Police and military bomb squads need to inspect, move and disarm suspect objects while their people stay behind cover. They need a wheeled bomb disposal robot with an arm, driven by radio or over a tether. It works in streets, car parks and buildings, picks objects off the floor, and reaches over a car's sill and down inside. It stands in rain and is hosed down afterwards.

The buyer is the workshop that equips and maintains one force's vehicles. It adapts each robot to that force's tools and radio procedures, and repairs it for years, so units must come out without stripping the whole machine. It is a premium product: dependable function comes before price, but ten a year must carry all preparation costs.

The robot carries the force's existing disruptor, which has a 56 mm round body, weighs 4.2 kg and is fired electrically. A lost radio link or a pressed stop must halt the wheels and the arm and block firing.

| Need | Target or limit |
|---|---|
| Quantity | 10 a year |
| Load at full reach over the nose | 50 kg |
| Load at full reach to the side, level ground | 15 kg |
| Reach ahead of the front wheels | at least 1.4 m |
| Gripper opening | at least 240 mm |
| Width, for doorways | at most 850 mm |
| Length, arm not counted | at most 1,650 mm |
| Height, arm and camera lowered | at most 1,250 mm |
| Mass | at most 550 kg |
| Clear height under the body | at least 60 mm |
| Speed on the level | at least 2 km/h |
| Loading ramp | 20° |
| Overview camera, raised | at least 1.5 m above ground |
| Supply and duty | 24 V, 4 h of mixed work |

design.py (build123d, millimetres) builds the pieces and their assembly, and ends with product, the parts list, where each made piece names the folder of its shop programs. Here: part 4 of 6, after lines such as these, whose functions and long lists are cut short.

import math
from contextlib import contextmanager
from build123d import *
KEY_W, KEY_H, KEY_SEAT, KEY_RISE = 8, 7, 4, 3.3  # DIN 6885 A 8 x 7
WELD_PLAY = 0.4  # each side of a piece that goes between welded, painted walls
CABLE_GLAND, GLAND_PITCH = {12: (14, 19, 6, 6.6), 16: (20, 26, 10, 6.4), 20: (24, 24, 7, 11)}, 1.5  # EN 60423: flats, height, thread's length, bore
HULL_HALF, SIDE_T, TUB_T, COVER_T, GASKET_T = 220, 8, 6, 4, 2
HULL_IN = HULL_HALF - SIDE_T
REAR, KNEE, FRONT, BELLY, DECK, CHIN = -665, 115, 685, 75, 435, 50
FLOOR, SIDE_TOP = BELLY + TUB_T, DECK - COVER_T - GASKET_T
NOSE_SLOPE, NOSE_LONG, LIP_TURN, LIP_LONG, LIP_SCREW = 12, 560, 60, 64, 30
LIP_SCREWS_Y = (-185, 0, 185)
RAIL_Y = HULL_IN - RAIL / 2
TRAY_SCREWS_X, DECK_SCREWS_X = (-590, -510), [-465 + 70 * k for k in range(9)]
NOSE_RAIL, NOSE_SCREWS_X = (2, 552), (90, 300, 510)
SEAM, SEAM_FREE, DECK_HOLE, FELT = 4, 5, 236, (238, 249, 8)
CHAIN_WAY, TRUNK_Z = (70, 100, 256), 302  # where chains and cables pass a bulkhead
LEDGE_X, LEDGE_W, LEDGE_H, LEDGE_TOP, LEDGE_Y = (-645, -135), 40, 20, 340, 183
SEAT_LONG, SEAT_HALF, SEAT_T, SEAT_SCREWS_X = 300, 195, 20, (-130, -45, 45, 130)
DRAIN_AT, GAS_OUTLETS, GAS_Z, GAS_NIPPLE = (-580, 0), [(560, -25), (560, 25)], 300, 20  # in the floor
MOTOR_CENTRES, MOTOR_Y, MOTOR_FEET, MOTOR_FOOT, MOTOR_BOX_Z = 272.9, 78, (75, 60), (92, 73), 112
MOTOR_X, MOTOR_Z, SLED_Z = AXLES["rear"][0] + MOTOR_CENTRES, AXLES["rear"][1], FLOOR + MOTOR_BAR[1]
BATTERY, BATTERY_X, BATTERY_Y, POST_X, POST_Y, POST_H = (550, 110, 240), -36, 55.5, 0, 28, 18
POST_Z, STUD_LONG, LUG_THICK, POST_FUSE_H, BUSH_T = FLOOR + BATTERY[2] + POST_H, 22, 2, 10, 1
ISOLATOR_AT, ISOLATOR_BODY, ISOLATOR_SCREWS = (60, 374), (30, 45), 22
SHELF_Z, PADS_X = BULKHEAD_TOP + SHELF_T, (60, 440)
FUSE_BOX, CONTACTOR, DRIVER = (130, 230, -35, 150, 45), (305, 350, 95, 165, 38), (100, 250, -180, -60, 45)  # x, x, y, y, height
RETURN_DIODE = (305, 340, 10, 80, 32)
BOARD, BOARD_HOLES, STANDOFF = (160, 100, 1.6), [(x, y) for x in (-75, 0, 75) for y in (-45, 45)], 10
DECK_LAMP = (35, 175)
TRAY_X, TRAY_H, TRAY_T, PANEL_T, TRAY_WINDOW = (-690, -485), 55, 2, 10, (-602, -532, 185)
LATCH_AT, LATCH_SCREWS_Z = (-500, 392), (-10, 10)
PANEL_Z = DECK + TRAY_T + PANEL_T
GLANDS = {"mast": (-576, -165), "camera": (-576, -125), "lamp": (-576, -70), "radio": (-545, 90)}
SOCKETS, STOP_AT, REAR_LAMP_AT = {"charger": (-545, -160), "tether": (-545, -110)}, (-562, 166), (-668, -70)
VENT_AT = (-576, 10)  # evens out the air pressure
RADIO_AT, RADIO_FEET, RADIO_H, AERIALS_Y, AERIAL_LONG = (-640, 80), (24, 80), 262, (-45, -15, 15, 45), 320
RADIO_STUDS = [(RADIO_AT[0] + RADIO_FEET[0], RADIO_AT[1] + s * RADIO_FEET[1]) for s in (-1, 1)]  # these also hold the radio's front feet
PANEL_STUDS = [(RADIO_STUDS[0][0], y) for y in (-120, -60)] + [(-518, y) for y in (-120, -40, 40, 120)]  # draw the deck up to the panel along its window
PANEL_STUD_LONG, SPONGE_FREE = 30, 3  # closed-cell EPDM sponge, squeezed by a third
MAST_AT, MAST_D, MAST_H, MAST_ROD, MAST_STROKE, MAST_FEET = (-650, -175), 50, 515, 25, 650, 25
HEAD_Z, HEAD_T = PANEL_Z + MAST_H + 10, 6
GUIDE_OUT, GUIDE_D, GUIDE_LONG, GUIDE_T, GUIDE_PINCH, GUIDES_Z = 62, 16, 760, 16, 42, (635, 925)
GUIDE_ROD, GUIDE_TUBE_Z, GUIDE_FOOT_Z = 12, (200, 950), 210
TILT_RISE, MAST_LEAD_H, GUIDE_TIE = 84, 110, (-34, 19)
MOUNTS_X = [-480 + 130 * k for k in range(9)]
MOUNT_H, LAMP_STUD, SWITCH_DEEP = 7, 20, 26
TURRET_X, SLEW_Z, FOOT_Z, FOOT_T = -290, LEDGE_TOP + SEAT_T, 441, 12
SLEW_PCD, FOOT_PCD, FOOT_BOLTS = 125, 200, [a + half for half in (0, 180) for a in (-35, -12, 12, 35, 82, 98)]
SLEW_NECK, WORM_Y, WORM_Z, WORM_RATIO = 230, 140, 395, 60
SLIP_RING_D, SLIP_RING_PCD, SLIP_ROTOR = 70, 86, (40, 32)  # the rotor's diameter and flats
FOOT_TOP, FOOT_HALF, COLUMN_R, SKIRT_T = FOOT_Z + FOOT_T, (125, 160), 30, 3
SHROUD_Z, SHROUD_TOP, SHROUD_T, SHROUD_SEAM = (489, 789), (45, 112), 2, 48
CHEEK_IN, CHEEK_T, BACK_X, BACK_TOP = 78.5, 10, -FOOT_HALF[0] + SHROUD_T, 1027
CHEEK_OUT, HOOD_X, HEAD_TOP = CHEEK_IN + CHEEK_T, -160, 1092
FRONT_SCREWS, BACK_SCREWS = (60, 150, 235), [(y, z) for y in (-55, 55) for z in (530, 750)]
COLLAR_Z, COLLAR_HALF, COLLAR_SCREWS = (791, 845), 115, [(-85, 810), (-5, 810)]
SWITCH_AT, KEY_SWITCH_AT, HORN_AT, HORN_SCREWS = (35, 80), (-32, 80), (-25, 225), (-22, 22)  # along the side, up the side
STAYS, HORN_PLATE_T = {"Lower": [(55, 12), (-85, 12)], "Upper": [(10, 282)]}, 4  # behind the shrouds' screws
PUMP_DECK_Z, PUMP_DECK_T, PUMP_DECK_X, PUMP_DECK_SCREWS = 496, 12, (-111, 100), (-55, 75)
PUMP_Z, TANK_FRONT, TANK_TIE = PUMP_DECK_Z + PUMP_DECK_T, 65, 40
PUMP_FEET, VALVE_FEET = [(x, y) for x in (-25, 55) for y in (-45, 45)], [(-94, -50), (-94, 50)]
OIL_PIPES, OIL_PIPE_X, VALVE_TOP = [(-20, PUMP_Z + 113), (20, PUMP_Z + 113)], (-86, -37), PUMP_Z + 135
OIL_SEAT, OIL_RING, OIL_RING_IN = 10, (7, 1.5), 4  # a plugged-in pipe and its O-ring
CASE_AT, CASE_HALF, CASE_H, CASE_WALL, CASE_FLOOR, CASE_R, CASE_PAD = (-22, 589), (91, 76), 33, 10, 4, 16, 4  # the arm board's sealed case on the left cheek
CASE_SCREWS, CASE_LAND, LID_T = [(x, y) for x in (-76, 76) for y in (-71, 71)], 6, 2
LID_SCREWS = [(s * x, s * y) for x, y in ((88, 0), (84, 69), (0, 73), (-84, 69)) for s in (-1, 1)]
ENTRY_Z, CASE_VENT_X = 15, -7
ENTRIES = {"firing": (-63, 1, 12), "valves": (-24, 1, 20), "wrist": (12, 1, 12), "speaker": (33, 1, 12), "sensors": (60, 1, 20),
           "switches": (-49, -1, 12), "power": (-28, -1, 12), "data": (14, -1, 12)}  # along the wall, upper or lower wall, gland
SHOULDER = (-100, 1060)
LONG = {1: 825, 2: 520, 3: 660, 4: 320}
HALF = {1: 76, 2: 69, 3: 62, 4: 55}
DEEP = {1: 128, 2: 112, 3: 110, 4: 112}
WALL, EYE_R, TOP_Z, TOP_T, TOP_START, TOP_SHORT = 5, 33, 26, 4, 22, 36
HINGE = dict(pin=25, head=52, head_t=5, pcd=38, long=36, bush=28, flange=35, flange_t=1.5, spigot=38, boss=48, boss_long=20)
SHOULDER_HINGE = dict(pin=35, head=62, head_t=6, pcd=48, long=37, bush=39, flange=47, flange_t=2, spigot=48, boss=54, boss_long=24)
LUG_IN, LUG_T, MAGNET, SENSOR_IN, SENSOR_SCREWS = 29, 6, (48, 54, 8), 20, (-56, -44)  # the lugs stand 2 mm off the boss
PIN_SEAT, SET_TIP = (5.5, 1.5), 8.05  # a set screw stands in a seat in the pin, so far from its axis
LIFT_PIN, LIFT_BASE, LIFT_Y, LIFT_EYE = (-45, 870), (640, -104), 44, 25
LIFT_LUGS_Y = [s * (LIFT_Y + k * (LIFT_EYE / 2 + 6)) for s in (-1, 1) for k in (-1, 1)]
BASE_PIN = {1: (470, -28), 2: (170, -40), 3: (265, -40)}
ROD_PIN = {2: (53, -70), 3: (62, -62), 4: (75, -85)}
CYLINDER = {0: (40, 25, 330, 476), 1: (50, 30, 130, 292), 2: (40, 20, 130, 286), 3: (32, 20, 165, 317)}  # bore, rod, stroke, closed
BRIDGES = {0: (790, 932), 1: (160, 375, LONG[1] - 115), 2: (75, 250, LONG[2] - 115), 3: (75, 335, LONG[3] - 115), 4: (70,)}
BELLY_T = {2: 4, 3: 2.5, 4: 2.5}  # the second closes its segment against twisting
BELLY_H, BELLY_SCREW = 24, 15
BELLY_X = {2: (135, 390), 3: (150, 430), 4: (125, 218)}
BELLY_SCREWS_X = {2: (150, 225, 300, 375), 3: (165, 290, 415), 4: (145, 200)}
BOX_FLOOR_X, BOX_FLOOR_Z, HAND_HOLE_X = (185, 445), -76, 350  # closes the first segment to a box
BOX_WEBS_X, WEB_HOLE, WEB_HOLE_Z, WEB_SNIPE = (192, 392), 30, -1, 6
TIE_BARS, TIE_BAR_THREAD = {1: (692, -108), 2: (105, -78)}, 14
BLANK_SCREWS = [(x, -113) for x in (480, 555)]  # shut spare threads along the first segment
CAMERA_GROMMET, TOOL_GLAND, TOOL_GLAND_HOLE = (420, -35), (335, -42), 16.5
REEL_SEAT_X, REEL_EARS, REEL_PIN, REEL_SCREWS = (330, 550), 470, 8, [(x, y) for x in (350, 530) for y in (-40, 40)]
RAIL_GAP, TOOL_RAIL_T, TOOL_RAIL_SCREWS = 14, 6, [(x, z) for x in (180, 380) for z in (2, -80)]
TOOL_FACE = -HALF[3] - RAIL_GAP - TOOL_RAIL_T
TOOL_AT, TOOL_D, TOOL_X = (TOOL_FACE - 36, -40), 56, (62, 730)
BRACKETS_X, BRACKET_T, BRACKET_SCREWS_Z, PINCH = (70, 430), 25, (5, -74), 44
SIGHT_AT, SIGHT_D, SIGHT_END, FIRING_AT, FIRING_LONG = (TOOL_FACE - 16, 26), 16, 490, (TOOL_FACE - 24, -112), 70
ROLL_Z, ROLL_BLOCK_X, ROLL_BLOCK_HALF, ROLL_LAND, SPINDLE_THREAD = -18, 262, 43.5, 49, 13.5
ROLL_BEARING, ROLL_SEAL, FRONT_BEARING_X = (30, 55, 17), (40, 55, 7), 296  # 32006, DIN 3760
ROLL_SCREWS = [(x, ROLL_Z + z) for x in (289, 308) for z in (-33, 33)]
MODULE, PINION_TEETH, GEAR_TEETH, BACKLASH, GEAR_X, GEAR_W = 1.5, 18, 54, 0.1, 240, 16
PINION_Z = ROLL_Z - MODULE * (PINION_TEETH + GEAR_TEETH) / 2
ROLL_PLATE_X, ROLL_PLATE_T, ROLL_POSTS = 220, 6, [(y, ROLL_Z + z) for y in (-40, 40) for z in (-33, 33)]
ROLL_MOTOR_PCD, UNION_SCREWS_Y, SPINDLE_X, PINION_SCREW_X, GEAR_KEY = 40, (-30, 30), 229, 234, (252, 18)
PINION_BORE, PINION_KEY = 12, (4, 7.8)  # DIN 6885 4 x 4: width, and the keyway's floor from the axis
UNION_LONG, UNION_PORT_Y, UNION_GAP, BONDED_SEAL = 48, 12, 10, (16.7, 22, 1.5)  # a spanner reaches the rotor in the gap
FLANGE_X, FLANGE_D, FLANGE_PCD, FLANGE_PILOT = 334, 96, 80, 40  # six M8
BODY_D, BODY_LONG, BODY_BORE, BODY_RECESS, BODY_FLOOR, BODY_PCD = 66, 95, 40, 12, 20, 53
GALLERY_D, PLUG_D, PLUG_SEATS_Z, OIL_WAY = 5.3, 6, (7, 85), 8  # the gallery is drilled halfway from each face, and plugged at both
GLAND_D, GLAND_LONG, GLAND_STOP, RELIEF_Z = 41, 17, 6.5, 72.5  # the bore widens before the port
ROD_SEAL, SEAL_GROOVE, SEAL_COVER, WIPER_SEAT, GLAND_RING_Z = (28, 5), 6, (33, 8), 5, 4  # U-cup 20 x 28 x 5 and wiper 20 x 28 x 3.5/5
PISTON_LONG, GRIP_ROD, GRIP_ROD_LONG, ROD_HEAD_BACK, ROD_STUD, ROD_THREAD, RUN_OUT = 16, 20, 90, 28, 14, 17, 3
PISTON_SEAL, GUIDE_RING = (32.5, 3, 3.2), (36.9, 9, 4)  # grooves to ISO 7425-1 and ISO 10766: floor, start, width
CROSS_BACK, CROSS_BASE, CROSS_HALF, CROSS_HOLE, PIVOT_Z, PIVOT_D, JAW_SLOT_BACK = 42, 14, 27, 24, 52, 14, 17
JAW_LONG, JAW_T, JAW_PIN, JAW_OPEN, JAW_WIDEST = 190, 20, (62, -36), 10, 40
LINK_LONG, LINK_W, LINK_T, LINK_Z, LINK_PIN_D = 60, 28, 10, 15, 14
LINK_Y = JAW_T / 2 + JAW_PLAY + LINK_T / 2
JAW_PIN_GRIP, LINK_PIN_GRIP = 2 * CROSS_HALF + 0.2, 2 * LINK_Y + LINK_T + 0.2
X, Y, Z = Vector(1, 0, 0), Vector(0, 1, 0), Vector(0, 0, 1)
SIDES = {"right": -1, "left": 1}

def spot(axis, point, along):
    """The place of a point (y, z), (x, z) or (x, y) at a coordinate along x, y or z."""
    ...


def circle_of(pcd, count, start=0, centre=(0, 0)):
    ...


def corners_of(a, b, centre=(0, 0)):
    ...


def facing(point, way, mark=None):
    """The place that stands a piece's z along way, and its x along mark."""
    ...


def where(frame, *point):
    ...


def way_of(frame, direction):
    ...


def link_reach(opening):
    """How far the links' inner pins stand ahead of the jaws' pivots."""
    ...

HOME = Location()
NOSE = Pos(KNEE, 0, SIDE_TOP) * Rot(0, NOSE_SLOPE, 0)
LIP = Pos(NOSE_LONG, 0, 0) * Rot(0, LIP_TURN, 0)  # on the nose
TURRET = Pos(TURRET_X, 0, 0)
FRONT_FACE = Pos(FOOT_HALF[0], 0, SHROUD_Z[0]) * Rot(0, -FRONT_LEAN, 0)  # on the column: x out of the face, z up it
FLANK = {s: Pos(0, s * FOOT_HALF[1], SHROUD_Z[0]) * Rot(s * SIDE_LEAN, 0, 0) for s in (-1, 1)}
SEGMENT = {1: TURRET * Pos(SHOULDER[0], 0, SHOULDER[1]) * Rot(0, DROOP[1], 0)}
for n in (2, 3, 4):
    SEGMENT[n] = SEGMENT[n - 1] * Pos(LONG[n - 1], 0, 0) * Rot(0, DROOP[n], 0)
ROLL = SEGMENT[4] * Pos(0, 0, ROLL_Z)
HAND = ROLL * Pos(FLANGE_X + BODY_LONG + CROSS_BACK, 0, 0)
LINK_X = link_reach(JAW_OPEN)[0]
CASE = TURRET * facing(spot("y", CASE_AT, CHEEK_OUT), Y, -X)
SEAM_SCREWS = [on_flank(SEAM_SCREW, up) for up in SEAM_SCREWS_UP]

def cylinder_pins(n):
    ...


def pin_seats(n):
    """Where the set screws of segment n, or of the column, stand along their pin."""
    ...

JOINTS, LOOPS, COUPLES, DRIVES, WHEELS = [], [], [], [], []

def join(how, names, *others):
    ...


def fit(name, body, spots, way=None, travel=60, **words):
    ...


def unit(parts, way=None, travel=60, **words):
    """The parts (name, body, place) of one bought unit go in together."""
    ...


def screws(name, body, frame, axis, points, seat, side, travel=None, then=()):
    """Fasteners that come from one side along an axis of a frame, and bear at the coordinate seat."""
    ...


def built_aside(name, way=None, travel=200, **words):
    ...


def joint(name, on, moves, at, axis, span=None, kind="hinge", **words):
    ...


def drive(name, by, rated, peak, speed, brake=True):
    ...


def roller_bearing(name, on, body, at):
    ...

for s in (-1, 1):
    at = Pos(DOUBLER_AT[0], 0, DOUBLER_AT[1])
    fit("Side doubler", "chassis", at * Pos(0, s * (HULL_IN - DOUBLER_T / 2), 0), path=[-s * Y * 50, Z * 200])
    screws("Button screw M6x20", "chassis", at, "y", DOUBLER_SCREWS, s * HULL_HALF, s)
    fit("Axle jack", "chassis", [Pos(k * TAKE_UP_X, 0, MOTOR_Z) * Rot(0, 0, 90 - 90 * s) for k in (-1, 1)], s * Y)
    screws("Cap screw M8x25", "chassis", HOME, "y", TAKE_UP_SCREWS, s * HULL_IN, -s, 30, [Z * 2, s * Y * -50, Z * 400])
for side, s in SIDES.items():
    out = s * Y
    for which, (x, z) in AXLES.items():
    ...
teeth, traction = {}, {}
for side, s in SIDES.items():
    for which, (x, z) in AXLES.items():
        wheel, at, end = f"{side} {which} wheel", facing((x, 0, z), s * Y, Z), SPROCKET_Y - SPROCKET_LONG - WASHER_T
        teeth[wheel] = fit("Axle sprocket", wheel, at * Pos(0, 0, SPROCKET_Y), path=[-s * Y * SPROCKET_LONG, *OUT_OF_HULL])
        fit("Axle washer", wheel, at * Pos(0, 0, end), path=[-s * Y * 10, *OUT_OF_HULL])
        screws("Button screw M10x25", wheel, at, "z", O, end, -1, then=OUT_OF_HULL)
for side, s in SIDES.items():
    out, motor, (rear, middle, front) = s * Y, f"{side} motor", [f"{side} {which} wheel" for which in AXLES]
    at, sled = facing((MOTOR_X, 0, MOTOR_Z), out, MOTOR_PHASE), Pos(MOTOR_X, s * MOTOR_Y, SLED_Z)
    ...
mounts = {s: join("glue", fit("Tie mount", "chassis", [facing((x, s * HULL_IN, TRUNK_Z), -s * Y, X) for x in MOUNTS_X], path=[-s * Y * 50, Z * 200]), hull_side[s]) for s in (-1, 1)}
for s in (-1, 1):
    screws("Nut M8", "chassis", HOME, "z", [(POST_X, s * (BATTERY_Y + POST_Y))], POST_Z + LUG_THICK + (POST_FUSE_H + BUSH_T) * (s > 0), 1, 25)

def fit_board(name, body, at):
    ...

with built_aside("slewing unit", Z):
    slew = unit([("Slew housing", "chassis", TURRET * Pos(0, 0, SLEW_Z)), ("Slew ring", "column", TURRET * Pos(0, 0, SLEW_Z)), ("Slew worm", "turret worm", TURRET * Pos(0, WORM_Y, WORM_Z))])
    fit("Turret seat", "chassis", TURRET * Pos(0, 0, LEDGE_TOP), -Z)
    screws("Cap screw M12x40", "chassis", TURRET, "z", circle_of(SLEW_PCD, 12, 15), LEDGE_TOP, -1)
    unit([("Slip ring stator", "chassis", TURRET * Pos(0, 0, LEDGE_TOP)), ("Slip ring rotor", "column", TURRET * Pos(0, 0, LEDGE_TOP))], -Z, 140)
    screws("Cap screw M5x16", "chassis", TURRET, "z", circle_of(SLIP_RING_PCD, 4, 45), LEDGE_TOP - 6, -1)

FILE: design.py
seat_screws = screws("Cap screw M8x35", "chassis", TURRET, "z", [(x, s * LEDGE_Y) for x in SEAT_SCREWS_X for s in (-1, 1)], SLEW_Z, 1)
# Past 125 degrees the controller turns the turret only with the shoulder raised 60 degrees and the mast down; all three have absolute sensors
joint("turret", "chassis", "column", (TURRET_X, 0, FOOT_Z), Z, [-200, 200], after={"shoulder": 60})
joint("turret worm", "chassis", "turret worm", (TURRET_X, WORM_Y, WORM_Z), X)
COUPLES.append({"follows": "turret worm", "drive": "turret", "ratio": WORM_RATIO, "between": [slew[2], slew[1]], "unit": True})
drive("turret", slew[:2], 600, 900, 10)  # 0.64 N m x 30 x 60 x 0.52; the peak is the bridge's limit of 15 A

# ---------------------------------------------------------------- column (MAG welded) with the hydraulic unit
bridges = {}
with built_aside("column", Z):
    back = fit("Column back", "column", TURRET * Pos(BACK_X, 0, 0))
    for y in sorted(LIFT_LUGS_Y, key=abs):
        join("weld", fit("Lift lug", "column", TURRET * Pos(LIFT_PIN[0], y, LIFT_PIN[1]), X), back)
    bridges[0] = join("weld", fit("Wide tie bridge", "column", [TURRET * Pos(BACK_X + CHEEK_T, 0, z) * Rot(0, -90, 0) for z in BRIDGES[0]], X), back)
    cheeks = [join("weld", fit(f"{side.title()} cheek", "column", TURRET * Pos(0, s * (CHEEK_IN + CHEEK_T / 2), 0), s * Y), back)[0] for side, s in SIDES.items()]
    join("weld", fit("Head hood", "column", TURRET, -X), cheeks)
    foot = join("weld", fit("Column foot", "column", TURRET * Pos(0, 0, FOOT_Z), -Z), cheeks)
    for s in (-1, 1):
        join("weld", fit("Column skirt", "column", TURRET * Rot(0, 0, 90 - 90 * s), s * Y, 200), foot)
        for name, points in STAYS.items():
            join("weld", fit(f"{name} stay", "column", [TURRET * Pos(x, 0, 0) * Rot(0, 0, 90 - 90 * s) for x, _ in points], s * Y), [cheeks[s > 0]])
    join("glue", fit("Felt ring", "column", TURRET * Pos(0, 0, FOOT_Z - FELT[2]), -Z), foot)

for inside in (True, False):  # between the cheeks, and beside them
    screws("Cap screw M12x30", "column", TURRET, "z", [p for p in circle_of(FOOT_PCD, FOOT_BOLTS) if (abs(p[1]) < CHEEK_IN) == inside], FOOT_TOP, 1, 95, [X * 300])
join("glue", fit("Rotor seal", "column", TURRET * Pos(0, 0, FOOT_TOP), path=[Z * 60, X * 250]), foot)
with built_aside("board case", Y):
    case = fit("Board case", "column", CASE)
    entries = {name: screws("Small gland" if d == 12 else "Multiple gland", "column", CASE, "y", [(x, ENTRY_Z)], s * CASE_HALF[1], s, 20)[0] for name, (x, s, d) in ENTRIES.items()}
    screws("Vent", "column", CASE, "y", [(CASE_VENT_X, ENTRY_Z)], -CASE_HALF[1], -1, 20)
    join("glue", fit("Case gasket", "column", CASE * Pos(0, 0, CASE_H - GASKET_T), Y), case)
screws("Button screw M5x20", "column", CASE, "z", CASE_SCREWS, -CHEEK_T, -1, 40, [X * 300])
with built_aside("hydraulic unit", X, 260):
    fit("Pump deck", "column", TURRET * Pos(0, 0, PUMP_DECK_Z))
    fit("Valve bank", "column", TURRET * Pos(0, 0, PUMP_Z), Z)
    for name, p in zip(("pressure pipe", "return pipe"), OIL_PIPES):
        with built_aside(name, X):
            fit("Oil pipe", "column", TURRET * facing((OIL_PIPE_X[0], *p), X))
            for x, s in zip(OIL_PIPE_X, (-1, 1)):
                fit("Pipe O-ring", "column", TURRET * facing((x - s * OIL_RING_IN, *p), X), s * X, 10)
    pack = fit("Power pack", "column", TURRET * Pos(0, 0, PUMP_Z), X)
    tank_mount = join("glue", fit("Tie mount", "column", TURRET * facing((TANK_FRONT, 0, PUMP_Z + TANK_TIE), X, Z), X), pack)[0]
    screws("Cap screw M8x25", "column", TURRET, "z", PUMP_FEET + VALVE_FEET, PUMP_DECK_Z, -1)
for s in (-1, 1):
    screws("Cap screw M6x25", "column", TURRET, "y", [(x, PUMP_Z - PUMP_DECK_T / 2) for x in PUMP_DECK_SCREWS], s * CHEEK_OUT, s)
fit_board("Arm board", "column", CASE * Pos(0, 0, STANDOFF))

# ---------------------------------------------------------------- the deck's halves, slid in under the column, and the nose cover
fit("Deck gasket", "chassis", Pos(0, 0, SIDE_TOP + GASKET_T / 2), path=[Z * 3, X * -800])
DECK_AT = Pos(0, 0, DECK - COVER_T)
with built_aside("rear deck", -X, 400):
    rear_deck = fit("Rear deck", "chassis", DECK_AT)
    join("press", fit("Clinch stud", "chassis", [DECK_AT * Pos(*p, 0) for p in PANEL_STUDS + RADIO_STUDS], -Z, 40), rear_deck)
with built_aside("front deck", X, 420):
    deck = fit("Front deck", "chassis", DECK_AT)
    join("glue", fit("Knee strip", "chassis", DECK_AT * Pos(KNEE - SEAM / 2, 0, 0), X), deck)
    join("glue", fit("Deck strip", "chassis", [DECK_AT * Pos(TURRET_X + SEAM / 2, s * (HULL_HALF + DECK_HOLE / 2) / 2, 0) * Rot(0, 0, 180) for s in (-1, 1)], -X), deck)
screws("Button screw M6x20", "chassis", HOME, "z", [(x, s * RAIL_Y) for x in DECK_SCREWS_X for s in (-1, 1)], DECK, 1)
fit("Nose gasket", "chassis", [NOSE * Pos(0, s * RAIL_Y, GASKET_T / 2) * Rot(90 - 90 * s, 0, 0) for s in (-1, 1)], way_of(NOSE, X + Z))
with built_aside("nose cover", way_of(NOSE, X + Z), 120):
    fit("Nose cover", "chassis", NOSE)
    fit("Deck lamp", "chassis", [NOSE * Pos(DECK_LAMP[0], s * DECK_LAMP[1], GASKET_T + COVER_T) for s in (-1, 1)], way_of(NOSE, Z))
    screws("Nut M10", "chassis", NOSE, "z", [(DECK_LAMP[0], s * DECK_LAMP[1]) for s in (-1, 1)], GASKET_T, -1, 25)
screws("Button screw M6x20", "chassis", NOSE, "z", [(x, s * RAIL_Y) for x in NOSE_SCREWS_X for s in (-1, 1)], GASKET_T + COVER_T, 1)
screws("Button screw M5x12", "chassis", NOSE * LIP, "z", [(LIP_SCREW, y) for y in LIP_SCREWS_Y], COVER_T, 1)

# ---------------------------------------------------------------- arm, from the shoulder outward
LINK = {0: "column", 1: "first segment", 2: "second segment", 3: "third segment", 4: "fourth segment"}
ORDINAL = {1: "First", 2: "Second", 3: "Third", 4: "Fourth"}
AXIS = {1: ("shoulder", [-30, 80], 5), 2: ("first elbow", [-90, 0], 10), 3: ("second elbow", [-81, 9], 12), 4: ("wrist pitch", [-85, 5], 15)}  # range, degrees a second
WORKING_BAR, RELIEF_BAR = 160, 180  # 50 kg at full reach asks 134 bar of the first elbow
# The ranges are each joint's own; the controller keeps the arm off the hull, the mast and the floor
ROD_EYE = {0: where(TURRET, LIFT_PIN[0], 0, LIFT_PIN[1]), **{n: where(SEGMENT[n + 1], ROD_PIN[n + 1][0], 0, ROD_PIN[n + 1][1]) for n in (1, 2, 3)}}


def fit_angle_sensor(body, frame, sheet):
    """The frame's origin is on the hinge's side of the sheet that carries the read head."""
    fit("Angle sensor", body, frame, -way_of(frame, Z), 50)
    screws(f"Button screw M4x{sheet + 6}", body, frame, "z", [(x, 0) for x in SENSOR_SCREWS], sheet, 1)


def fit_cylinder(n, name, y=0):
    """Hangs cylinder n in its segment, and gives the joints, the loop and the drive that go with it."""
    on, base = (1, LIFT_BASE) if n == 0 else (n, BASE_PIN[n])
    (axis, span, speed), piece = AXIS[n + 1], AXIS[n + 1][0].capitalize()
    foot, eye, hinge = where(SEGMENT[on], base[0], y, base[1]), ROD_EYE[n] + Y * y, SEGMENT[n + 1].position + Y * y
    along = (eye - foot).normalized()
    up = along.cross(Y if n else -Y)
    parts = unit([(f"{piece} barrel", f"{name} barrel", facing(foot, up, along)), (f"{piece} ram", f"{name} ram", facing(eye, up, along))], path=[up * -160] if n else [up * -45, X * 150, Z * -150])
    eyes = [hinge + (eye - hinge).rotate(Axis.Y, (-1 if n else 1) * angle) for angle in span]
    joint(f"{name} barrel", LINK[on], f"{name} barrel", foot, -Y)
    joint(f"{name} ram", f"{name} barrel", f"{name} ram", eye, along, [round((e - foot).length - (eye - foot).length, 1) for e in eyes], "slide")
    LOOPS.append({"between": [f"{name} ram", LINK[n + 1 if n else 0]], "at": eye, "axis": Y})
    if y <= 0:  # torque on the shortest lever, less a tenth for the seals
        lever = min((hinge - foot).cross((e - foot).normalized()).length for e in eyes)
        per_bar = 0.9 * (1 if n else 2) * math.pi * CYLINDER[n][0] ** 2 / 40 * lever / 1000
        drive(axis, parts, round(per_bar * WORKING_BAR, -1), round(per_bar * RELIEF_BAR, -1), speed)


def fit_cylinder_pin(n, point):
    fit(f"{ORDINAL[n]} pin", LINK[n], SEGMENT[n] * facing((point[0], 0, point[1]), Y, -Z), Y, 170)
    screws("Set screw M5x8", LINK[n], SEGMENT[n], "z", [(point[0], y) for y in pin_seats(n)], point[1] - SET_TIP - 8, -1, 170)


fit_angle_sensor("column", TURRET * Pos(BACK_X + CHEEK_T, HALF[1] - SENSOR_IN, SHOULDER[1]) * Rot(0, -90, 0), CHEEK_T)
for n, frame in SEGMENT.items():
    body, name, (hinge, kind) = LINK[n], ORDINAL[n], (SHOULDER_HINGE, "Shoulder") if n == 1 else (HINGE, "Hinge")
    ahead, down = way_of(frame, X), way_of(frame, -Z)
    joint(AXIS[n][0], LINK[n - 1], body, frame.position, -Y, AXIS[n][1])
    with built_aside(body, ahead if n > 1 else X, 300):
        top, bosses, plates = fit(f"{name} top", body, frame * Pos(0, 0, TOP_Z)), {}, []
        if n < 4:
            join("weld", fit("Hinge lug", body, [frame * Pos(LONG[n], s * (HALF[n] - LUG_IN - LUG_T / 2), 0) for s in (-1, 1)], down), top)
        bridges[n] = [join("weld", fit("Wide tie bridge" if n == 1 and x < BASE_PIN[1][0] else "Tie bridge", body, frame * Pos(x, 0, TOP_Z), down), top)[0] for x in BRIDGES[n]]
        for side, s in SIDES.items():
            with built_aside(f"{body}, {side} side", s * Y, 100):
                plate = fit("Second left side" if (n, side) == (2, "left") else f"{name} side", body, frame * Pos(0, s * (HALF[n] - WALL / 2), 0))
                bosses[s] = join("weld", fit(f"{kind} boss", body, frame * facing((0, s * HALF[n], 0), -s * Y), -s * Y), plate)
                join("weld", fit("Pin boss", body, [frame * facing((x, s * HALF[n], z), -s * Y, -Z) for x, z in cylinder_pins(n)], -s * Y), plate)
            plates += join("weld", plate, top)
        if n == 1:
            webs = join("weld", fit("First web", body, [frame * Pos(x, 0, 0) for x in BOX_WEBS_X], down, 180), top, plates)
            join("weld", fit("First floor", body, frame * Pos(0, 0, BOX_FLOOR_Z), down, 100), plates, webs)
        for s in (-1, 1):
            join("press", fit(f"{kind} bush", body, frame * facing((0, s * HALF[n], 0), s * Y), s * Y), bosses[s])
        read_head_y = HALF[max(n - 1, 1)] - SENSOR_IN  # the ring is centred on its read head
        join("glue", fit("Magnet ring", body, frame * facing((0, read_head_y - MAGNET[2] / 2, 0), Y), path=[Y * -15, ahead * -80]), bosses[1])
        if n < 4:
            fit_angle_sensor(body, frame * Pos(LONG[n], HALF[n] - SENSOR_IN, TOP_Z), TOP_T)
    for s in (-1, 1):
        parent, half = (Pos(frame.position), CHEEK_OUT) if n == 1 else (SEGMENT[n - 1] * Pos(LONG[n - 1], 0, 0), HALF[n - 1])
        at = parent * facing((0, s * half, 0), s * Y, -Z)
        fit(f"{kind} pin", LINK[n - 1], at, s * Y)
        screws("Sunk screw M5x16" if n == 1 else "Sunk screw M5x10", LINK[n - 1], at, "z", circle_of(hinge["pcd"], 3), hinge["head_t"], 1)

# ---------------------------------------------------------------- gripper roll
ahead, link = way_of(ROLL, X), LINK[4]
spindle_at, pinion_at = ROLL * facing((0, 0, 0), X, Y), SEGMENT[4] * facing((0, 0, PINION_Z), X, Z)
with built_aside("roll unit", ahead, 260):
    housing = fit("Roll housing", link, ROLL)
    for at in (ROLL * facing((FRONT_BEARING_X, 0, 0), X), ROLL * facing((ROLL_BLOCK_X + ROLL_BEARING[2], 0, 0), -X)):
        join("press", roller_bearing("Roll bearing", link, "hand", at)[:1], housing)
    join("press", fit("Roll seal", link, spindle_at * Pos(0, 0, LONG[4] - ROLL_SEAL[2]), ahead), housing)
    fit("Roll spindle", "hand", spindle_at, ahead, 110)
    fit(f"Key 8x7x{GEAR_KEY[1]}", "hand", spindle_at * Pos(ROLL_BEARING[0] / 2 - KEY_SEAT, 0, GEAR_KEY[0]), Y, 20)
    gear = fit("Roll gear", "hand", spindle_at, -ahead)
    fit("Spindle nut", "hand", spindle_at * Pos(0, 0, GEAR_X - 9), -ahead)
    with built_aside("roll motor", -ahead):
        fit("Roll plate", link, SEGMENT[4] * Pos(ROLL_PLATE_X, 0, 0))
        roll_motor = unit([("Roll motor", link, SEGMENT[4] * Pos(ROLL_PLATE_X, 0, PINION_Z)), ("Roll motor shaft", "roll pinion", pinion_at)], -ahead)
        screws("Cap screw M4x12", link, SEGMENT[4], "x", circle_of(ROLL_MOTOR_PCD, 4, 45, (0, PINION_Z)), ROLL_PLATE_X + ROLL_PLATE_T, 1)
        pinion = fit("Roll pinion", "roll pinion", pinion_at, ahead)
        screws("Set screw M4x5", "roll pinion", pinion_at, "y", [(0, PINION_SCREW_X)], PINION_BORE / 2 + 5, 1, 60)
    for s in (-1, 1):
        fit("Roll post", link, [SEGMENT[4] * facing((ROLL_PLATE_X + ROLL_PLATE_T, *p), X) for p in ROLL_POSTS if p[0] * s > 0], s * Y)
    screws("Cap screw M6x55", link, SEGMENT[4], "x", ROLL_POSTS, ROLL_PLATE_X, -1)
    fit("Bonded seal", "hand", spindle_at * Pos(0, 0, SPINDLE_X - BONDED_SEAL[2]), -ahead)
    unit([("Union housing", link, ROLL * Pos(ROLL_PLATE_X, 0, 0)), ("Union rotor", "hand", spindle_at)], path=[ahead * -140, way_of(ROLL, Z) * 60])
    screws("Cap screw M4x20", link, ROLL, "x", [(y, 0) for y in UNION_SCREWS_Y], ROLL_PLATE_X - UNION_GAP - 4, -1)
for s in (-1, 1):
    screws("Button screw M8x20", link, SEGMENT[4], "y", ROLL_SCREWS, s * HALF[4], s)
joint("gripper roll", link, "hand", where(ROLL, FRONT_BEARING_X, 0, 0), ahead)
joint("roll pinion", link, "roll pinion", where(pinion_at, 0, 0, ROLL_PLATE_X), ahead)
COUPLES.append({"follows": "roll pinion", "drive": "gripper roll", "ratio": -GEAR_TEETH / PINION_TEETH, "between": pinion + gear})
drive("gripper roll", roll_motor, 50, 58, 38)  # 0.16 N m x 156 x 3 x 0.68; the peak is the bridge's 2.9 A

# ---------------------------------------------------------------- cylinders, hung in under the cables and hoses
for n in (3, 2, 1):
    fit_cylinder(n, AXIS[n + 1][0])
    fit_cylinder_pin(n, BASE_PIN[n])
    fit_cylinder_pin(n + 1, ROD_PIN[n + 1])
for side, s in SIDES.items():
    fit_cylinder(0, f"{side} lift", s * LIFT_Y)
fit("Lift spacer", LINK[1], SEGMENT[1] * facing((LIFT_BASE[0], (LIFT_EYE + 1) / 2 - LIFT_Y, LIFT_BASE[1]), Y), -Z)
fit_cylinder_pin(1, LIFT_BASE)
fit("Lift pin", "column", facing(ROD_EYE[0], Y, X), Y, 180)
screws("Set screw M5x8", "column", TURRET, "x", [(y, LIFT_PIN[1]) for y in LIFT_LUGS_Y], LIFT_PIN[0] + SET_TIP + 8, 1, 20, [Z * -60, X * 250])
for n, screw in ((1, "Button screw M6x16"), (2, "Sunk screw M6x16")):
    fit(f"{ORDINAL[n]} tie bar", LINK[n], SEGMENT[n] * facing(spot("y", TIE_BARS[n], 0), Y), -Z)
    for s in (-1, 1):
        screws(screw, LINK[n], SEGMENT[n], "y", [TIE_BARS[n]], s * HALF[n], s)

# ---------------------------------------------------------------- gripper
body_at = spindle_at * Pos(0, 0, FLANGE_X)
piston_at = body_at * Pos(0, 0, BODY_LONG + CROSS_BACK + LINK_X - ROD_HEAD_BACK - GRIP_ROD_LONG)
gland_at = body_at * Pos(0, 0, BODY_LONG - GLAND_LONG)
fit("Pilot O-ring", "hand", body_at * Pos(0, 0, 3.9), ahead)
fit("Pipe O-ring", "hand", body_at * Pos(0, 0, BODY_FLOOR - OIL_RING_IN), ahead)
with built_aside("jaw cylinder", ahead):
    gripper = fit("Gripper body", "hand", body_at)
    for seat, s in zip(PLUG_SEATS_Z, (-1, 1)):
        join("press", screws("Sealing plug", "hand", body_at, "z", [(BODY_PCD / 2, 0)], seat, s, 20), gripper)
    with built_aside("piston", ahead, 100):
        piston = fit("Gripper piston", "grip rod", piston_at)
        fit("Guide ring", "grip rod", piston_at * Pos(0, 0, GUIDE_RING[1]), -ahead)  # sprung open at its split
        fit("Piston seal", "grip rod", piston_at * Pos(0, 0, PISTON_SEAL[1]), -ahead)
    with built_aside("gland", ahead, 100):
        fit("Gripper gland", "hand", gland_at)
        fit("Gland O-ring", "hand", gland_at * Pos(0, 0, GLAND_RING_Z), -ahead)
        cover_at = gland_at * Pos(0, 0, GLAND_LONG - SEAL_COVER[1])
        fit("Rod seal", "hand", cover_at * Pos(0, 0, -ROD_SEAL[1]), ahead)
        cover = fit("Seal cover", "hand", cover_at, ahead)
        join("press", fit("Rod wiper", "hand", gland_at * Pos(0, 0, GLAND_LONG - WIPER_SEAT), ahead), cover)
screws("Cap screw M8x20", "hand", body_at, "z", circle_of(FLANGE_PCD, 6, 30), 10, 1)
fit("Crosshead", "hand", HAND, ahead)
screws("Cap screw M6x25", "hand", HAND, "x", circle_of(BODY_PCD, 4, 45), CROSS_BASE - CROSS_BACK, 1)
fit("Rod head", "grip rod", HAND * Pos(LINK_X, 0, 0), ahead)  # tightened to 60 N m, with the rod drawn out and held by its flats
GRIP_RANGE = [round(link_reach(angle)[0] - LINK_X, 2) for angle in (0, JAW_WIDEST)]
joint("grip", "hand", "grip rod", where(HAND, LINK_X, 0, 0), ahead, GRIP_RANGE, "slide")
drive("grip", gripper + piston, *[round(0.9 * math.pi * (BODY_BORE ** 2 - GRIP_ROD ** 2) / 40 * bar, -2) for bar in (WORKING_BAR, RELIEF_BAR)], 10)


def fit_clip_pin(name, body, frame, point, grip):
    at = frame * facing((point[0], -grip / 2, point[1]), Y, -X)
    fit(name, body, at, -way_of(at, Z), 80)
    fit("E-clip", body, at * Pos(0, 0, grip + 0.05), -way_of(at, X), 16)


for which, turn in (("upper", 0), ("lower", 180)):
    frame, jaw, link = HAND * Rot(turn, 0, 0), f"{which} jaw", f"{which} links"
    across, inner, outer = way_of(frame, Y), (LINK_X, LINK_Z), link_reach(JAW_OPEN)[1:]
    fit("Jaw", jaw, frame * Pos(0, 0, PIVOT_Z) * Rot(0, -JAW_OPEN, 0), way_of(frame, Z), 80)
    fit_clip_pin("Jaw pin", "hand", frame, (0, PIVOT_Z), JAW_PIN_GRIP)
    for s in (-1, 1):
        fit("Jaw link", link, frame * Pos(inner[0], s * LINK_Y, inner[1]) * Rot(0, -math.degrees(math.asin((outer[1] - inner[1]) / LINK_LONG)), 0), s * across)
    for point in (inner, outer):
        fit_clip_pin("Link pin", link, frame, point, LINK_PIN_GRIP)
    joint(jaw, "hand", jaw, where(frame, 0, 0, PIVOT_Z), -across)
    joint(link, "grip rod", link, where(frame, inner[0], 0, inner[1]), -across)
    LOOPS.append({"between": [link, jaw], "at": where(frame, outer[0], 0, outer[1]), "axis": across})

# ---------------------------------------------------------------- tools and covers of the arm
frame, link = SEGMENT[3], LINK[3]
ahead = way_of(frame, X)
fit("Rail spacer", link, [frame * facing((x, -HALF[3], z), -Y) for x, z in TOOL_RAIL_SCREWS], -Y)
with built_aside("tool carrier", -Y):
    rail = fit("Tool rail", link, frame * Pos(0, TOOL_FACE, 0))
    brackets = [fit(name, link, frame * Pos(x, 0, 0), -Y)[0] for name, x in zip(("Rear bracket", "Front bracket"), BRACKETS_X)]
    middles = [x + BRACKET_T / 2 for x in BRACKETS_X]
    screws("Button screw M5x16", link, frame, "y", [(x, z) for x in middles for z in BRACKET_SCREWS_Z], TOOL_FACE + TOOL_RAIL_T, 1)
screws("Cap screw M5x25", link, frame, "y", TOOL_RAIL_SCREWS, TOOL_FACE, -1)
join("clamp", fit("Disruptor", link, frame * facing((0, *TOOL_AT), X), ahead, 420), brackets)
screws("Cap screw M5x25", link, frame, "z", [(x, TOOL_AT[0] - PINCH) for x in middles], TOOL_AT[1] + 14, 1)
fit("Sight rod", link, frame * facing((0, *SIGHT_AT), X), ahead, 420)
screws("Set screw M5x8", link, frame, "z", [(x, SIGHT_AT[0]) for x in middles], SIGHT_AT[1] + SIGHT_D / 2 + 8, 1)
fit("Arm camera", link, frame * facing((SIGHT_END, *SIGHT_AT), X), ahead, 30)
fit("Firing socket", link, frame * facing((BRACKETS_X[0], *FIRING_AT), -X), -ahead, 30)
fit("Top grommet", link, frame * Pos(*CAMERA_GROMMET, TOP_Z), way_of(frame, Z), 20)
fit("Reel seat", LINK[1], SEGMENT[1] * Pos(0, 0, TOP_Z + TOP_T), way_of(SEGMENT[1], Z))
screws("Button screw M4x8", LINK[1], SEGMENT[1], "z", REEL_SCREWS, TOP_Z + TOP_T + COVER_T, 1)
for s in (-1, 1):
    screws("Button screw M5x6", LINK[1], SEGMENT[1], "y", BLANK_SCREWS, s * HALF[1], s)
for n in BELLY_X:
    down, belly_screws = way_of(SEGMENT[n], -Z), [(x, BELLY_SCREW - DEEP[n]) for x in BELLY_SCREWS_X[n]]
    with built_aside(f"{LINK[n]} cover", down, 60):
        belly = fit(f"{ORDINAL[n]} belly", LINK[n], SEGMENT[n] * Pos(0, 0, -DEEP[n]))
        for s in (-1, 1):
            join("press", screws("Clinch nut", LINK[n], SEGMENT[n], "y", belly_screws, s * (HALF[n] - WALL - WELD_PLAY - BELLY_T[n]), -s, 10, [down * -120]), belly)
        if n == 2:
            tool_gland = screws("Cable gland", LINK[n], SEGMENT[n], "z", [TOOL_GLAND], -DEEP[n], -1, 30)[0]
            screws("Gland nut", LINK[n], SEGMENT[n], "z", [TOOL_GLAND], BELLY_T[n] - DEEP[n], 1, 30)
    for s in (-1, 1):
        screws("Button screw M5x12" if n == 2 else "Button screw M5x10", LINK[n], SEGMENT[n], "y", belly_screws, s * HALF[n], s)

# ---------------------------------------------------------------- covers of the column
fit("Case lid", "column", CASE * Pos(0, 0, CASE_H), Y)
screws("Button screw M3x8", "column", CASE, "z", LID_SCREWS, CASE_H + LID_T, 1)
with built_aside("rear shroud", -X, 300):
    shroud = fit("Rear shroud", "column", TURRET)
    right, left = TURRET * FLANK[-1], TURRET * FLANK[1]
    for name, (x, z) in (("Main switch", SWITCH_AT), ("Key switch", KEY_SWITCH_AT)):
        at = right * facing((x, 0, z), -Y, Z)
        unit([(name, "column", at), (f"{name} knob", "column", at)], way_of(right, -Y))
    screws("Switch nut", "column", right, "y", [SWITCH_AT, KEY_SWITCH_AT], SHROUD_T, 1, 40)
    fit("Horn speaker", "column", left * Pos(HORN_AT[0], 0, HORN_AT[1]), way_of(left, Y))
    join("glue", fit("Horn plate", "column", left * Pos(HORN_AT[0], -SHROUD_T, HORN_AT[1]), way_of(left, -Y)), shroud)
    screws("Button screw M5x16", "column", left, "y", [(HORN_AT[0] + x, HORN_AT[1]) for x in HORN_SCREWS], -SHROUD_T - HORN_PLATE_T, -1)
    for s, flank in ((-1, right), (1, left)):
        strip = join("glue", fit("Seam strip", "column", flank * Pos(0, -1.5 * s * SHROUD_T, 0), way_of(flank, -s * Y)), shroud)
        join("press", screws("Clinch nut", "column", flank, "y", SEAM_SCREWS, -2 * s * SHROUD_T, -s, 10, [X * 120]), strip)
screws("Button screw M5x12", "column", TURRET, "x", BACK_SCREWS, -FOOT_HALF[0], -1)
fit("Front shroud", "column", TURRET, X, 120)
screws("Button screw M5x12", "column", TURRET * FRONT_FACE, "x", [(s * (CHEEK_IN + CHEEK_T / 2), z) for s in (-1, 1) for z in FRONT_SCREWS], 0, 1)
for s in (-1, 1):
    screws("Button screw M5x12", "column", TURRET * FLANK[s], "y", STAYS["Lower"] + STAYS["Upper"], 0, s)
    screws("Button screw M5x8", "column", TURRET * FLANK[s], "y", SEAM_SCREWS, 0, s)
fit("Collar", "column", TURRET, -X, 200)
for s in (-1, 1):
    screws("Button screw M5x12", "column", TURRET, "y", COLLAR_SCREWS, s * (CHEEK_OUT + 4), s)

# ---------------------------------------------------------------- rear tray, radio and camera mast
fit("Tray", "chassis", Pos(0, 0, DECK), path=[Z * PANEL_STUD_LONG, X * -250])
join("glue", fit("Panel gasket", "chassis", Pos(0, 0, DECK), Z, 100), rear_deck)
with built_aside("connector panel", Z, 300):
    fit("Connector panel", "chassis", Pos(0, 0, DECK + TRAY_T))
    glands = dict(zip(GLANDS, fit("Cable gland", "chassis", [Pos(*p, PANEL_Z) for p in GLANDS.values()], Z)))
    sockets = {use: fit(name, "chassis", Pos(*SOCKETS[use], PANEL_Z), Z)[0] for use, name in zip(SOCKETS, ("Panel socket", "Tether socket"))}  # neither takes the other's plug
    fit("Vent", "chassis", Pos(*VENT_AT, PANEL_Z), Z)
    fit("Stop button", "chassis", Pos(*STOP_AT, PANEL_Z), Z)
    fit("Rear lamp", "chassis", Pos(*REAR_LAMP_AT, PANEL_Z), Z)
    fit("Radio", "chassis", Pos(*RADIO_AT, PANEL_Z), Z)
    screws("Button screw M6x12", "chassis", HOME, "z", corners_of(*RADIO_FEET, RADIO_AT)[:2], PANEL_Z + 4, 1)
    fit("Aerial", "chassis", [Pos(RADIO_AT[0], RADIO_AT[1] + y, PANEL_Z + RADIO_H) for y in AERIALS_Y], Z)
    mast = unit([("Mast tube", "chassis", Pos(*MAST_AT, PANEL_Z)), ("Mast rod", "mast head", Pos(*MAST_AT, PANEL_Z)), ("Mast sleeve", "mast sleeve", Pos(*MAST_AT, PANEL_Z))], Z)
    screws("Button screw M6x16", "chassis", HOME, "z", corners_of(MAST_FEET, MAST_FEET, MAST_AT), PANEL_Z + 8, 1)
    for z in GUIDES_Z:
        join("clamp", fit("Mast guide", "chassis", Pos(*MAST_AT, z), Z, 400), mast[:1])
        screws("Cap screw M5x25", "chassis", Pos(*MAST_AT, z), "y", [(GUIDE_PINCH, GUIDE_T / 2)], -12, -1)
    fit("Guide tube", "chassis", Pos(MAST_AT[0] - GUIDE_OUT, MAST_AT[1], GUIDE_TUBE_Z[0]), Z, GUIDE_LONG)
    screws("Set screw M5x8", "chassis", Pos(*MAST_AT, GUIDE_T / 2), "x", [(0, z) for z in GUIDES_Z], -GUIDE_OUT - GUIDE_D / 2 - 8, -1)
    fit("Guide rod", "mast head", Pos(MAST_AT[0] - GUIDE_OUT, MAST_AT[1], HEAD_Z), Z, GUIDE_LONG)
    fit("Mast plate", "mast head", Pos(*MAST_AT, HEAD_Z), Z)
    screws("Button screw M8x20", "mast head", Pos(*MAST_AT, HEAD_Z), "z", [(-GUIDE_OUT, 0)], HEAD_T, 1)
    PAN = Pos(*MAST_AT, HEAD_Z + HEAD_T)
    head = unit([("Pan base", "mast head", PAN), ("Pan yoke", "camera yoke", PAN), ("Mast camera", "camera", PAN * Pos(0, 0, TILT_RISE))], Z)
screws("Cap screw M6x30", "chassis", HOME, "z", [(x, s * RAIL_Y) for x in TRAY_SCREWS_X for s in (-1, 1)], PANEL_Z, 1)
for studs, seat in ((PANEL_STUDS, PANEL_Z), (RADIO_STUDS, PANEL_Z + 4)):
    screws("Nut M6", "chassis", HOME, "z", studs, seat, 1, 20)
for s in (-1, 1):
    fit("Toggle latch", "chassis", Pos(LATCH_AT[0], s * HULL_HALF, LATCH_AT[1]) * Rot(0, 0, 90 - 90 * s), Z, 150)
    screws("Button screw M4x10", "chassis", HOME, "y", [(LATCH_AT[0], LATCH_AT[1] + z) for z in LATCH_SCREWS_Z], s * (HULL_HALF + 2), s)
joint("mast lift", "chassis", "mast head", PAN.position, Z, [0, MAST_STROKE], "slide")
joint("mast sleeve", "chassis", "mast sleeve", PAN.position, Z, [0, MAST_STROKE / 2], "slide")
COUPLES.append({"follows": "mast sleeve", "drive": "mast lift", "ratio": 0.5, "between": [mast[2], mast[1]], "unit": True})
joint("camera pan", "mast head", "camera yoke", where(PAN, 0, 0, 30), Z, [-170, 170])
joint("camera tilt", "camera yoke", "camera", where(PAN, 0, 0, TILT_RISE), -Y, [-30, 30])
drive("mast lift", mast[:2], 300, 450, 25)
drive("camera pan", head[:2], 2, 4, 60, brake=False)
drive("camera tilt", head[1:], 2, 4, 60, brake=False)

# ================================================================ wiring and hoses (inside the covers
# Two 12 V 140 Ah batteries in series feed the fuse box on 50 mm2, through a 200 A fuse on the plus post and the isolator (168 A with everything at its rating).
# Always live behind the isolator:
#   15 A   on AWG16: main board (10 A, or 8 A of charge). The main switch pulls in its relay K1 (+24V), fused 3 A each for lamps; radio, cameras and logic; the arm's logic, sensors and loudspeaker;
#          and 2.5 A for the stop circuit (1.9 A)
# The stop relay K3 holds itself in through the stop button, the radio's stop contact (open on the operator's stop, or when the link is lost) and a watchdog, and stays out until the operator restarts.
#   It feeds RUN: the contactor's coil, the traction driver's enable, the traction and turret brakes, and the tool. The controller reads RUN and the contactor's output.
#   While the brakes close, the return diode across the open contactor leads the motors' braking current into the batteries.
# Behind the contactor:
#   125 A  on 35 mm2: traction driver (100 A, 150 A peak); from it 16 mm2 to each traction motor (50 A, 75 A peak), and a cable to its brake and encoder
#   50 A   on 10 mm2: slip ring, pump (43 A at full flow and pressure; PUMP sets its speed to the flow that the valves ask for, so that none goes over the relief valve)
#   25 A   on AWG12: +24V_SAFE (17 A, 22 A peak): turret bridge (10 A, 15 A peak), mast bridge (1.3 A); 7 A through the slip ring for valves, roll bridge (2.5 A, 2.9 A peak) and roll brake
# The tool fires from capacitors, which charge at 24 mA once the key is turned and the main board's controller has closed K2 by remote command.
#   Until the arm board's controller pulls in its own relay, both firing leads are cut off and shorted together; a third command then fires.
#   Stop, permit and key each drop that relay at once and empty the capacitors.
# The load limiter adds the pressures of both lift cylinders, however they share the load, and allows 50 kg over the nose and 15 kg to the side.
# CAN joins radio, both boards, traction driver and cameras. All video and the sound go to the radio, which sends them with CAN by air or by its modem down the tether.
HARNESSES = []
CORE_COLOURS = ("brown", "white", "green", "yellow", "grey", "pink", "blue", "red", "black", "violet", "orange", "grey-pink", "red-blue")

CUT_LENGTHS = {  # free lengths in mm, in the order of each harness's runs
    "Battery plus": [125], "Isolator lead": [100], "Battery minus": [145], "Contactor feed": [72], "Switched feed": [72], "Diode cathode": [72], "Diode anode": [72],
    "Driver plus": [220], "Driver minus": [140], "Pump feed": [415],
    "Right gas hose": [230], "Left gas hose": [230], "Right motor power": [500], "Right motor signals": [495], "Left motor power": [575], "Left motor signals": [570],
    "Left trunk": [80, 175, 110, 90, 140, 180, 132, 132, 132, 132, 132, 132, 132, 132, 160, 110, 160, 540, 180, 470],
    "Right trunk": [315, 132, 132, 132, 132, 132, 132, 132, 132, 325, 175, 435], "Stator data": [320], "Rotor data": [37, 130], "Stator power": [310], "Rotor power": [34, 120],
    "Pump power": [140, 100], "Switches": [37, 255, 25, 70, 70], "Valves": [42, 16, 165, 130], "Loudspeaker": [37, 165], "Breech lead": [85],
    "Arm cables": [42, 37, 36, 180, 185, 230, 225, 225, 143, 315, 217, 340, 218, 177, 157, 210, 262, 212, 198, 79, 130, 144, 43, 290, 100, 115, 95, 165, 95, 210, 225, 350],
    "Right hoses": [140, 140, 135, 135, 140, 140, 143, 295, 217, 340, 220, 177, 157, 212, 262, 212, 198, 89, 240, 240, 115, 95, 210],
    "Left hoses": [140, 140, 135, 135, 140, 140, 143, 305, 217, 340, 220, 177, 157, 212, 262, 212, 198, 89, 240, 240, 115, 95, 210], "Stop wires": [400], "Charger wires": [380],
    "Tether wires": [300], "Radio lead": [125, 320], "Lamp lead": [140, 330], "Mast lead": [95, 340], "Camera lead": [860, 350, 240, 340],
}
LEFT, RIGHT = SIDES["left"], SIDES["right"]


def harness(name, after, ends, holds, runs, wires=(), cables=()):
    """A run names its ends and holds, with the points over which it is led; the free lengths come from the cutting list."""
    lengths, laid = iter(CUT_LENGTHS.get(name, ())), []
    for run in [run if isinstance(run, dict) else {"via": run} for run in runs]:
        laid.append({**run, "via": [item for stop in run["via"][:-1] for item in ([stop, next(lengths, 0)] if isinstance(stop, str) else [stop])] + run["via"][-1:]})
    HARNESSES.append({"name": name, "after": after, "ends": ends, "holds": holds, "runs": laid, "wires": wires, "cables": cables})


def plug(board, number, **words):
    return {"board": f"{board} board-1", "ref": f"J{number}", **words}


def end(on, by, at, out, frame=HOME, **words):
    return {"on": on, "by": by, "at": where(frame, *at), "out": way_of(frame, out).normalized(), **words}


def tie(on, at, along=X, frame=HOME):
    return {"tie": on, "at": where(frame, *at), "along": way_of(frame, along)}


def entry(name):
    """A gland of the board case; the cable gets its plug once it is threaded through."""
    x, s, d = ENTRIES[name]
    return {"by": entries[name], "at": where(CASE, x, s * (CASE_HALF[1] + CABLE_GLAND[d][1] - 7), ENTRY_Z), "along": Z}


def cable(start, stop, nets, d, first=1, mm2=0.25, kind="screened cable", amps=0.1, onto=1, load_mm2=None):
    """Its first two cores carry the load."""
    colours = [f"{colour} {load_mm2} mm2" if load_mm2 and k < 2 else colour for k, colour in enumerate(CORE_COLOURS)]
    cores = f"{len(nets) - 2}x{mm2} + 2x{load_mm2}" if load_mm2 else f"{len(nets)}x{mm2}"
    return {"kind": f"{cores} {kind}", "d": d, "from": start, "to": stop, "cores": [[net, str(first + k), str(onto + k), colours[k], amps if k < 2 else 0.1] for k, net in enumerate(nets)]}


def singles(start, stop, nets, size, amps, first=1):
    return [[net, f"{start}.{first + k}", f"{stop}.{k + 1}", f"{size} {'black' if net == 'GND' else 'red' if net[0] == '+' else CORE_COLOURS[k % 7]}", amps] for k, net in enumerate(nets)]


def link_up(name, after, start, stop, points, wires=(), cables=(), **words):
    harness(name, after, {"a": start, "b": stop}, {}, [{"via": ["a", *points, "b"], **words}], wires, cables)


# ---------------------------------------------------------------- power in the hull
HULL_OPEN, UNIT_Z, SLIP_Z = seat_screws[0], SHELF_Z + 20, LEDGE_TOP - 24
BATTERY_LEAD, DRIVER_LEAD, ISOLATOR = ("50 mm2 silicone", 168), ("35 mm2 silicone", 100), Pos(ISOLATOR_AT[0], HULL_IN, ISOLATOR_AT[1])
at_fuses = lambda front, y: end("Fuse box-1", "ferrule", (FUSE_BOX[front], y, UNIT_Z), X if front else -X)
at_contactor = lambda y: end("Contactor-1", "ferrule", (CONTACTOR[0], y, UNIT_Z), -X)
at_diode = lambda y: end("Return diode-1", "ferrule", (RETURN_DIODE[0], y, UNIT_Z), -X)
HEAVY = [("Battery plus", "+BATT", BATTERY_LEAD, end("Battery-2", "ring M10", (POST_X, BATTERY_Y + POST_Y, POST_Z + POST_FUSE_H), Y - X * 0.5, row=Z),
          end("Isolator-1", "ferrule", (-ISOLATOR_BODY[0], -30, 0), -X, ISOLATOR), [(-18, 148, UNIT_Z + 12)]),
         ("Isolator lead", "+BATT", BATTERY_LEAD, end("Isolator-1", "ferrule", (0, -ISOLATOR_BODY[1], -10), -Y, ISOLATOR), at_fuses(0, 105), []),
         ("Battery minus", "GND", BATTERY_LEAD, end("Battery-1", "ring M8", (POST_X, -BATTERY_Y - POST_Y, POST_Z), X + Y * 0.7, row=Z), at_fuses(0, -10), []),
         ("Contactor feed", "+BATT", BATTERY_LEAD, at_fuses(1, 122), at_contactor(142), []),
         ("Switched feed", "+24V_SAFE", BATTERY_LEAD, at_contactor(119), at_fuses(1, 99), []),
         ("Diode cathode", "+BATT", BATTERY_LEAD, at_fuses(1, 76), at_diode(56), []),
         ("Diode anode", "+24V_SAFE", BATTERY_LEAD, at_diode(33), at_fuses(1, 53), []),
         ("Driver plus", "+24V_SAFE", DRIVER_LEAD, at_fuses(1, 20), end("Traction driver-1", "ferrule", (DRIVER[1], -110, UNIT_Z), X), [(315, -45, UNIT_Z)]),
         ("Driver minus", "GND", DRIVER_LEAD, at_fuses(1, -5), end("Traction driver-1", "ferrule", (DRIVER[1], -84, UNIT_Z), X), [(290, -45, UNIT_Z)])]
for name, net, lead, start, stop, points in HEAVY:
    link_up(name, HULL_OPEN, start, stop, points, singles("a", "b", [net], *lead))
link_up("Pump feed", HULL_OPEN, end("Fuse box-1", "ferrule", (FUSE_BOX[0], 40, UNIT_Z), -X, row=Y, pitch=10), end("Slip ring stator-1", "lead", (TURRET_X + SLIP_RING_D / 2, 0, SLIP_Z), X, row=Y),
        [(60, 15, UNIT_Z + 10), (0, 0, UNIT_Z + 22), (-60, 0, UNIT_Z + 5), (-150, 0, SLIP_Z)], singles("a", "b", ["+PUMP", "GND"], "10 mm2 silicone", 43), cover="conduit 17")  # it crosses the bare battery link
for k, ((side, s), outlet) in enumerate(zip(SIDES.items(), GAS_OUTLETS), 1):  # the batteries' gas never enters the hull
    link_up(f"{side.title()} gas hose", HULL_OPEN, end(f"Battery-{k}", "fitting", (BATTERY_X + BATTERY[0], s * BATTERY_Y, GAS_Z), X), end(f"Gas outlet-{k}", "fitting", (*outlet, FLOOR + GAS_NIPPLE), Z),
            [(outlet[0] - 10, s * 45, GAS_Z - 35)], cables=[{"kind": "PU hose 6x4", "d": 6, "from": "a", "to": "b"}])
BOX_X, BOX_Z = MOTOR_X - 85, MOTOR_Z + MOTOR_BOX_Z
for (side, s), y in zip(SIDES.items(), (-158, -112)):
    way = lambda y, to: [(0, y, UNIT_Z + 6), (-70, y, UNIT_Z - 6), (-140, (y + to) / 2, BOX_Z + 2), (-230, to, BOX_Z)]
    link_up(f"{side.title()} motor power", HULL_OPEN, end("Traction driver-1", "ferrule", (DRIVER[0], y + 16, UNIT_Z), -X, row=Y, pitch=10), end(traction[s][0], "lead", (BOX_X, s * MOTOR_Y + 10, BOX_Z), X, row=Y),
            way(y + (8 if s > 0 else 16), s * MOTOR_Y + 10), singles("a", "b", ["+MOTOR", "MOTOR"], "16 mm2 flex", 50), cover="ties")
    link_up(f"{side.title()} motor signals", HULL_OPEN, end("Traction driver-1", "Micro-Fit 2x3", (DRIVER[0], y, UNIT_Z), -X, row=Z, keyed="coloured housing"), end(traction[s][0], "lead", (BOX_X, s * MOTOR_Y - 12, BOX_Z), X),
            way(y - 8 * (s > 0), s * MOTOR_Y - 12), cables=[cable("a", "b", ["+BRAKE", "BRAKE", "+5V", "GND", "PHASE_A", "PHASE_B"], 5.5, amps=0.6)])

# ---------------------------------------------------------------- the trunks along the hull's sides: power on the left, signals on the right
PLUG_Z, CAN = LEDGE_TOP + 60, ["CANH", "CANL"]


def wall_ties(s, bundles):
    return {f"w{k}": tie(mount, (x, s * (HULL_IN - MOUNT_H - bundle / 2), TRUNK_Z)) for k, (mount, x, bundle) in enumerate(zip(mounts[s], MOUNTS_X, bundles))}


WALL_TIES = [f"w{k}" for k in range(len(MOUNTS_X))]
LAMP_NETS = {"head": ["+24V_LAMP", "HEAD_LAMP"], "deck": ["+24V_LAMP", "DECK_LAMP"]}
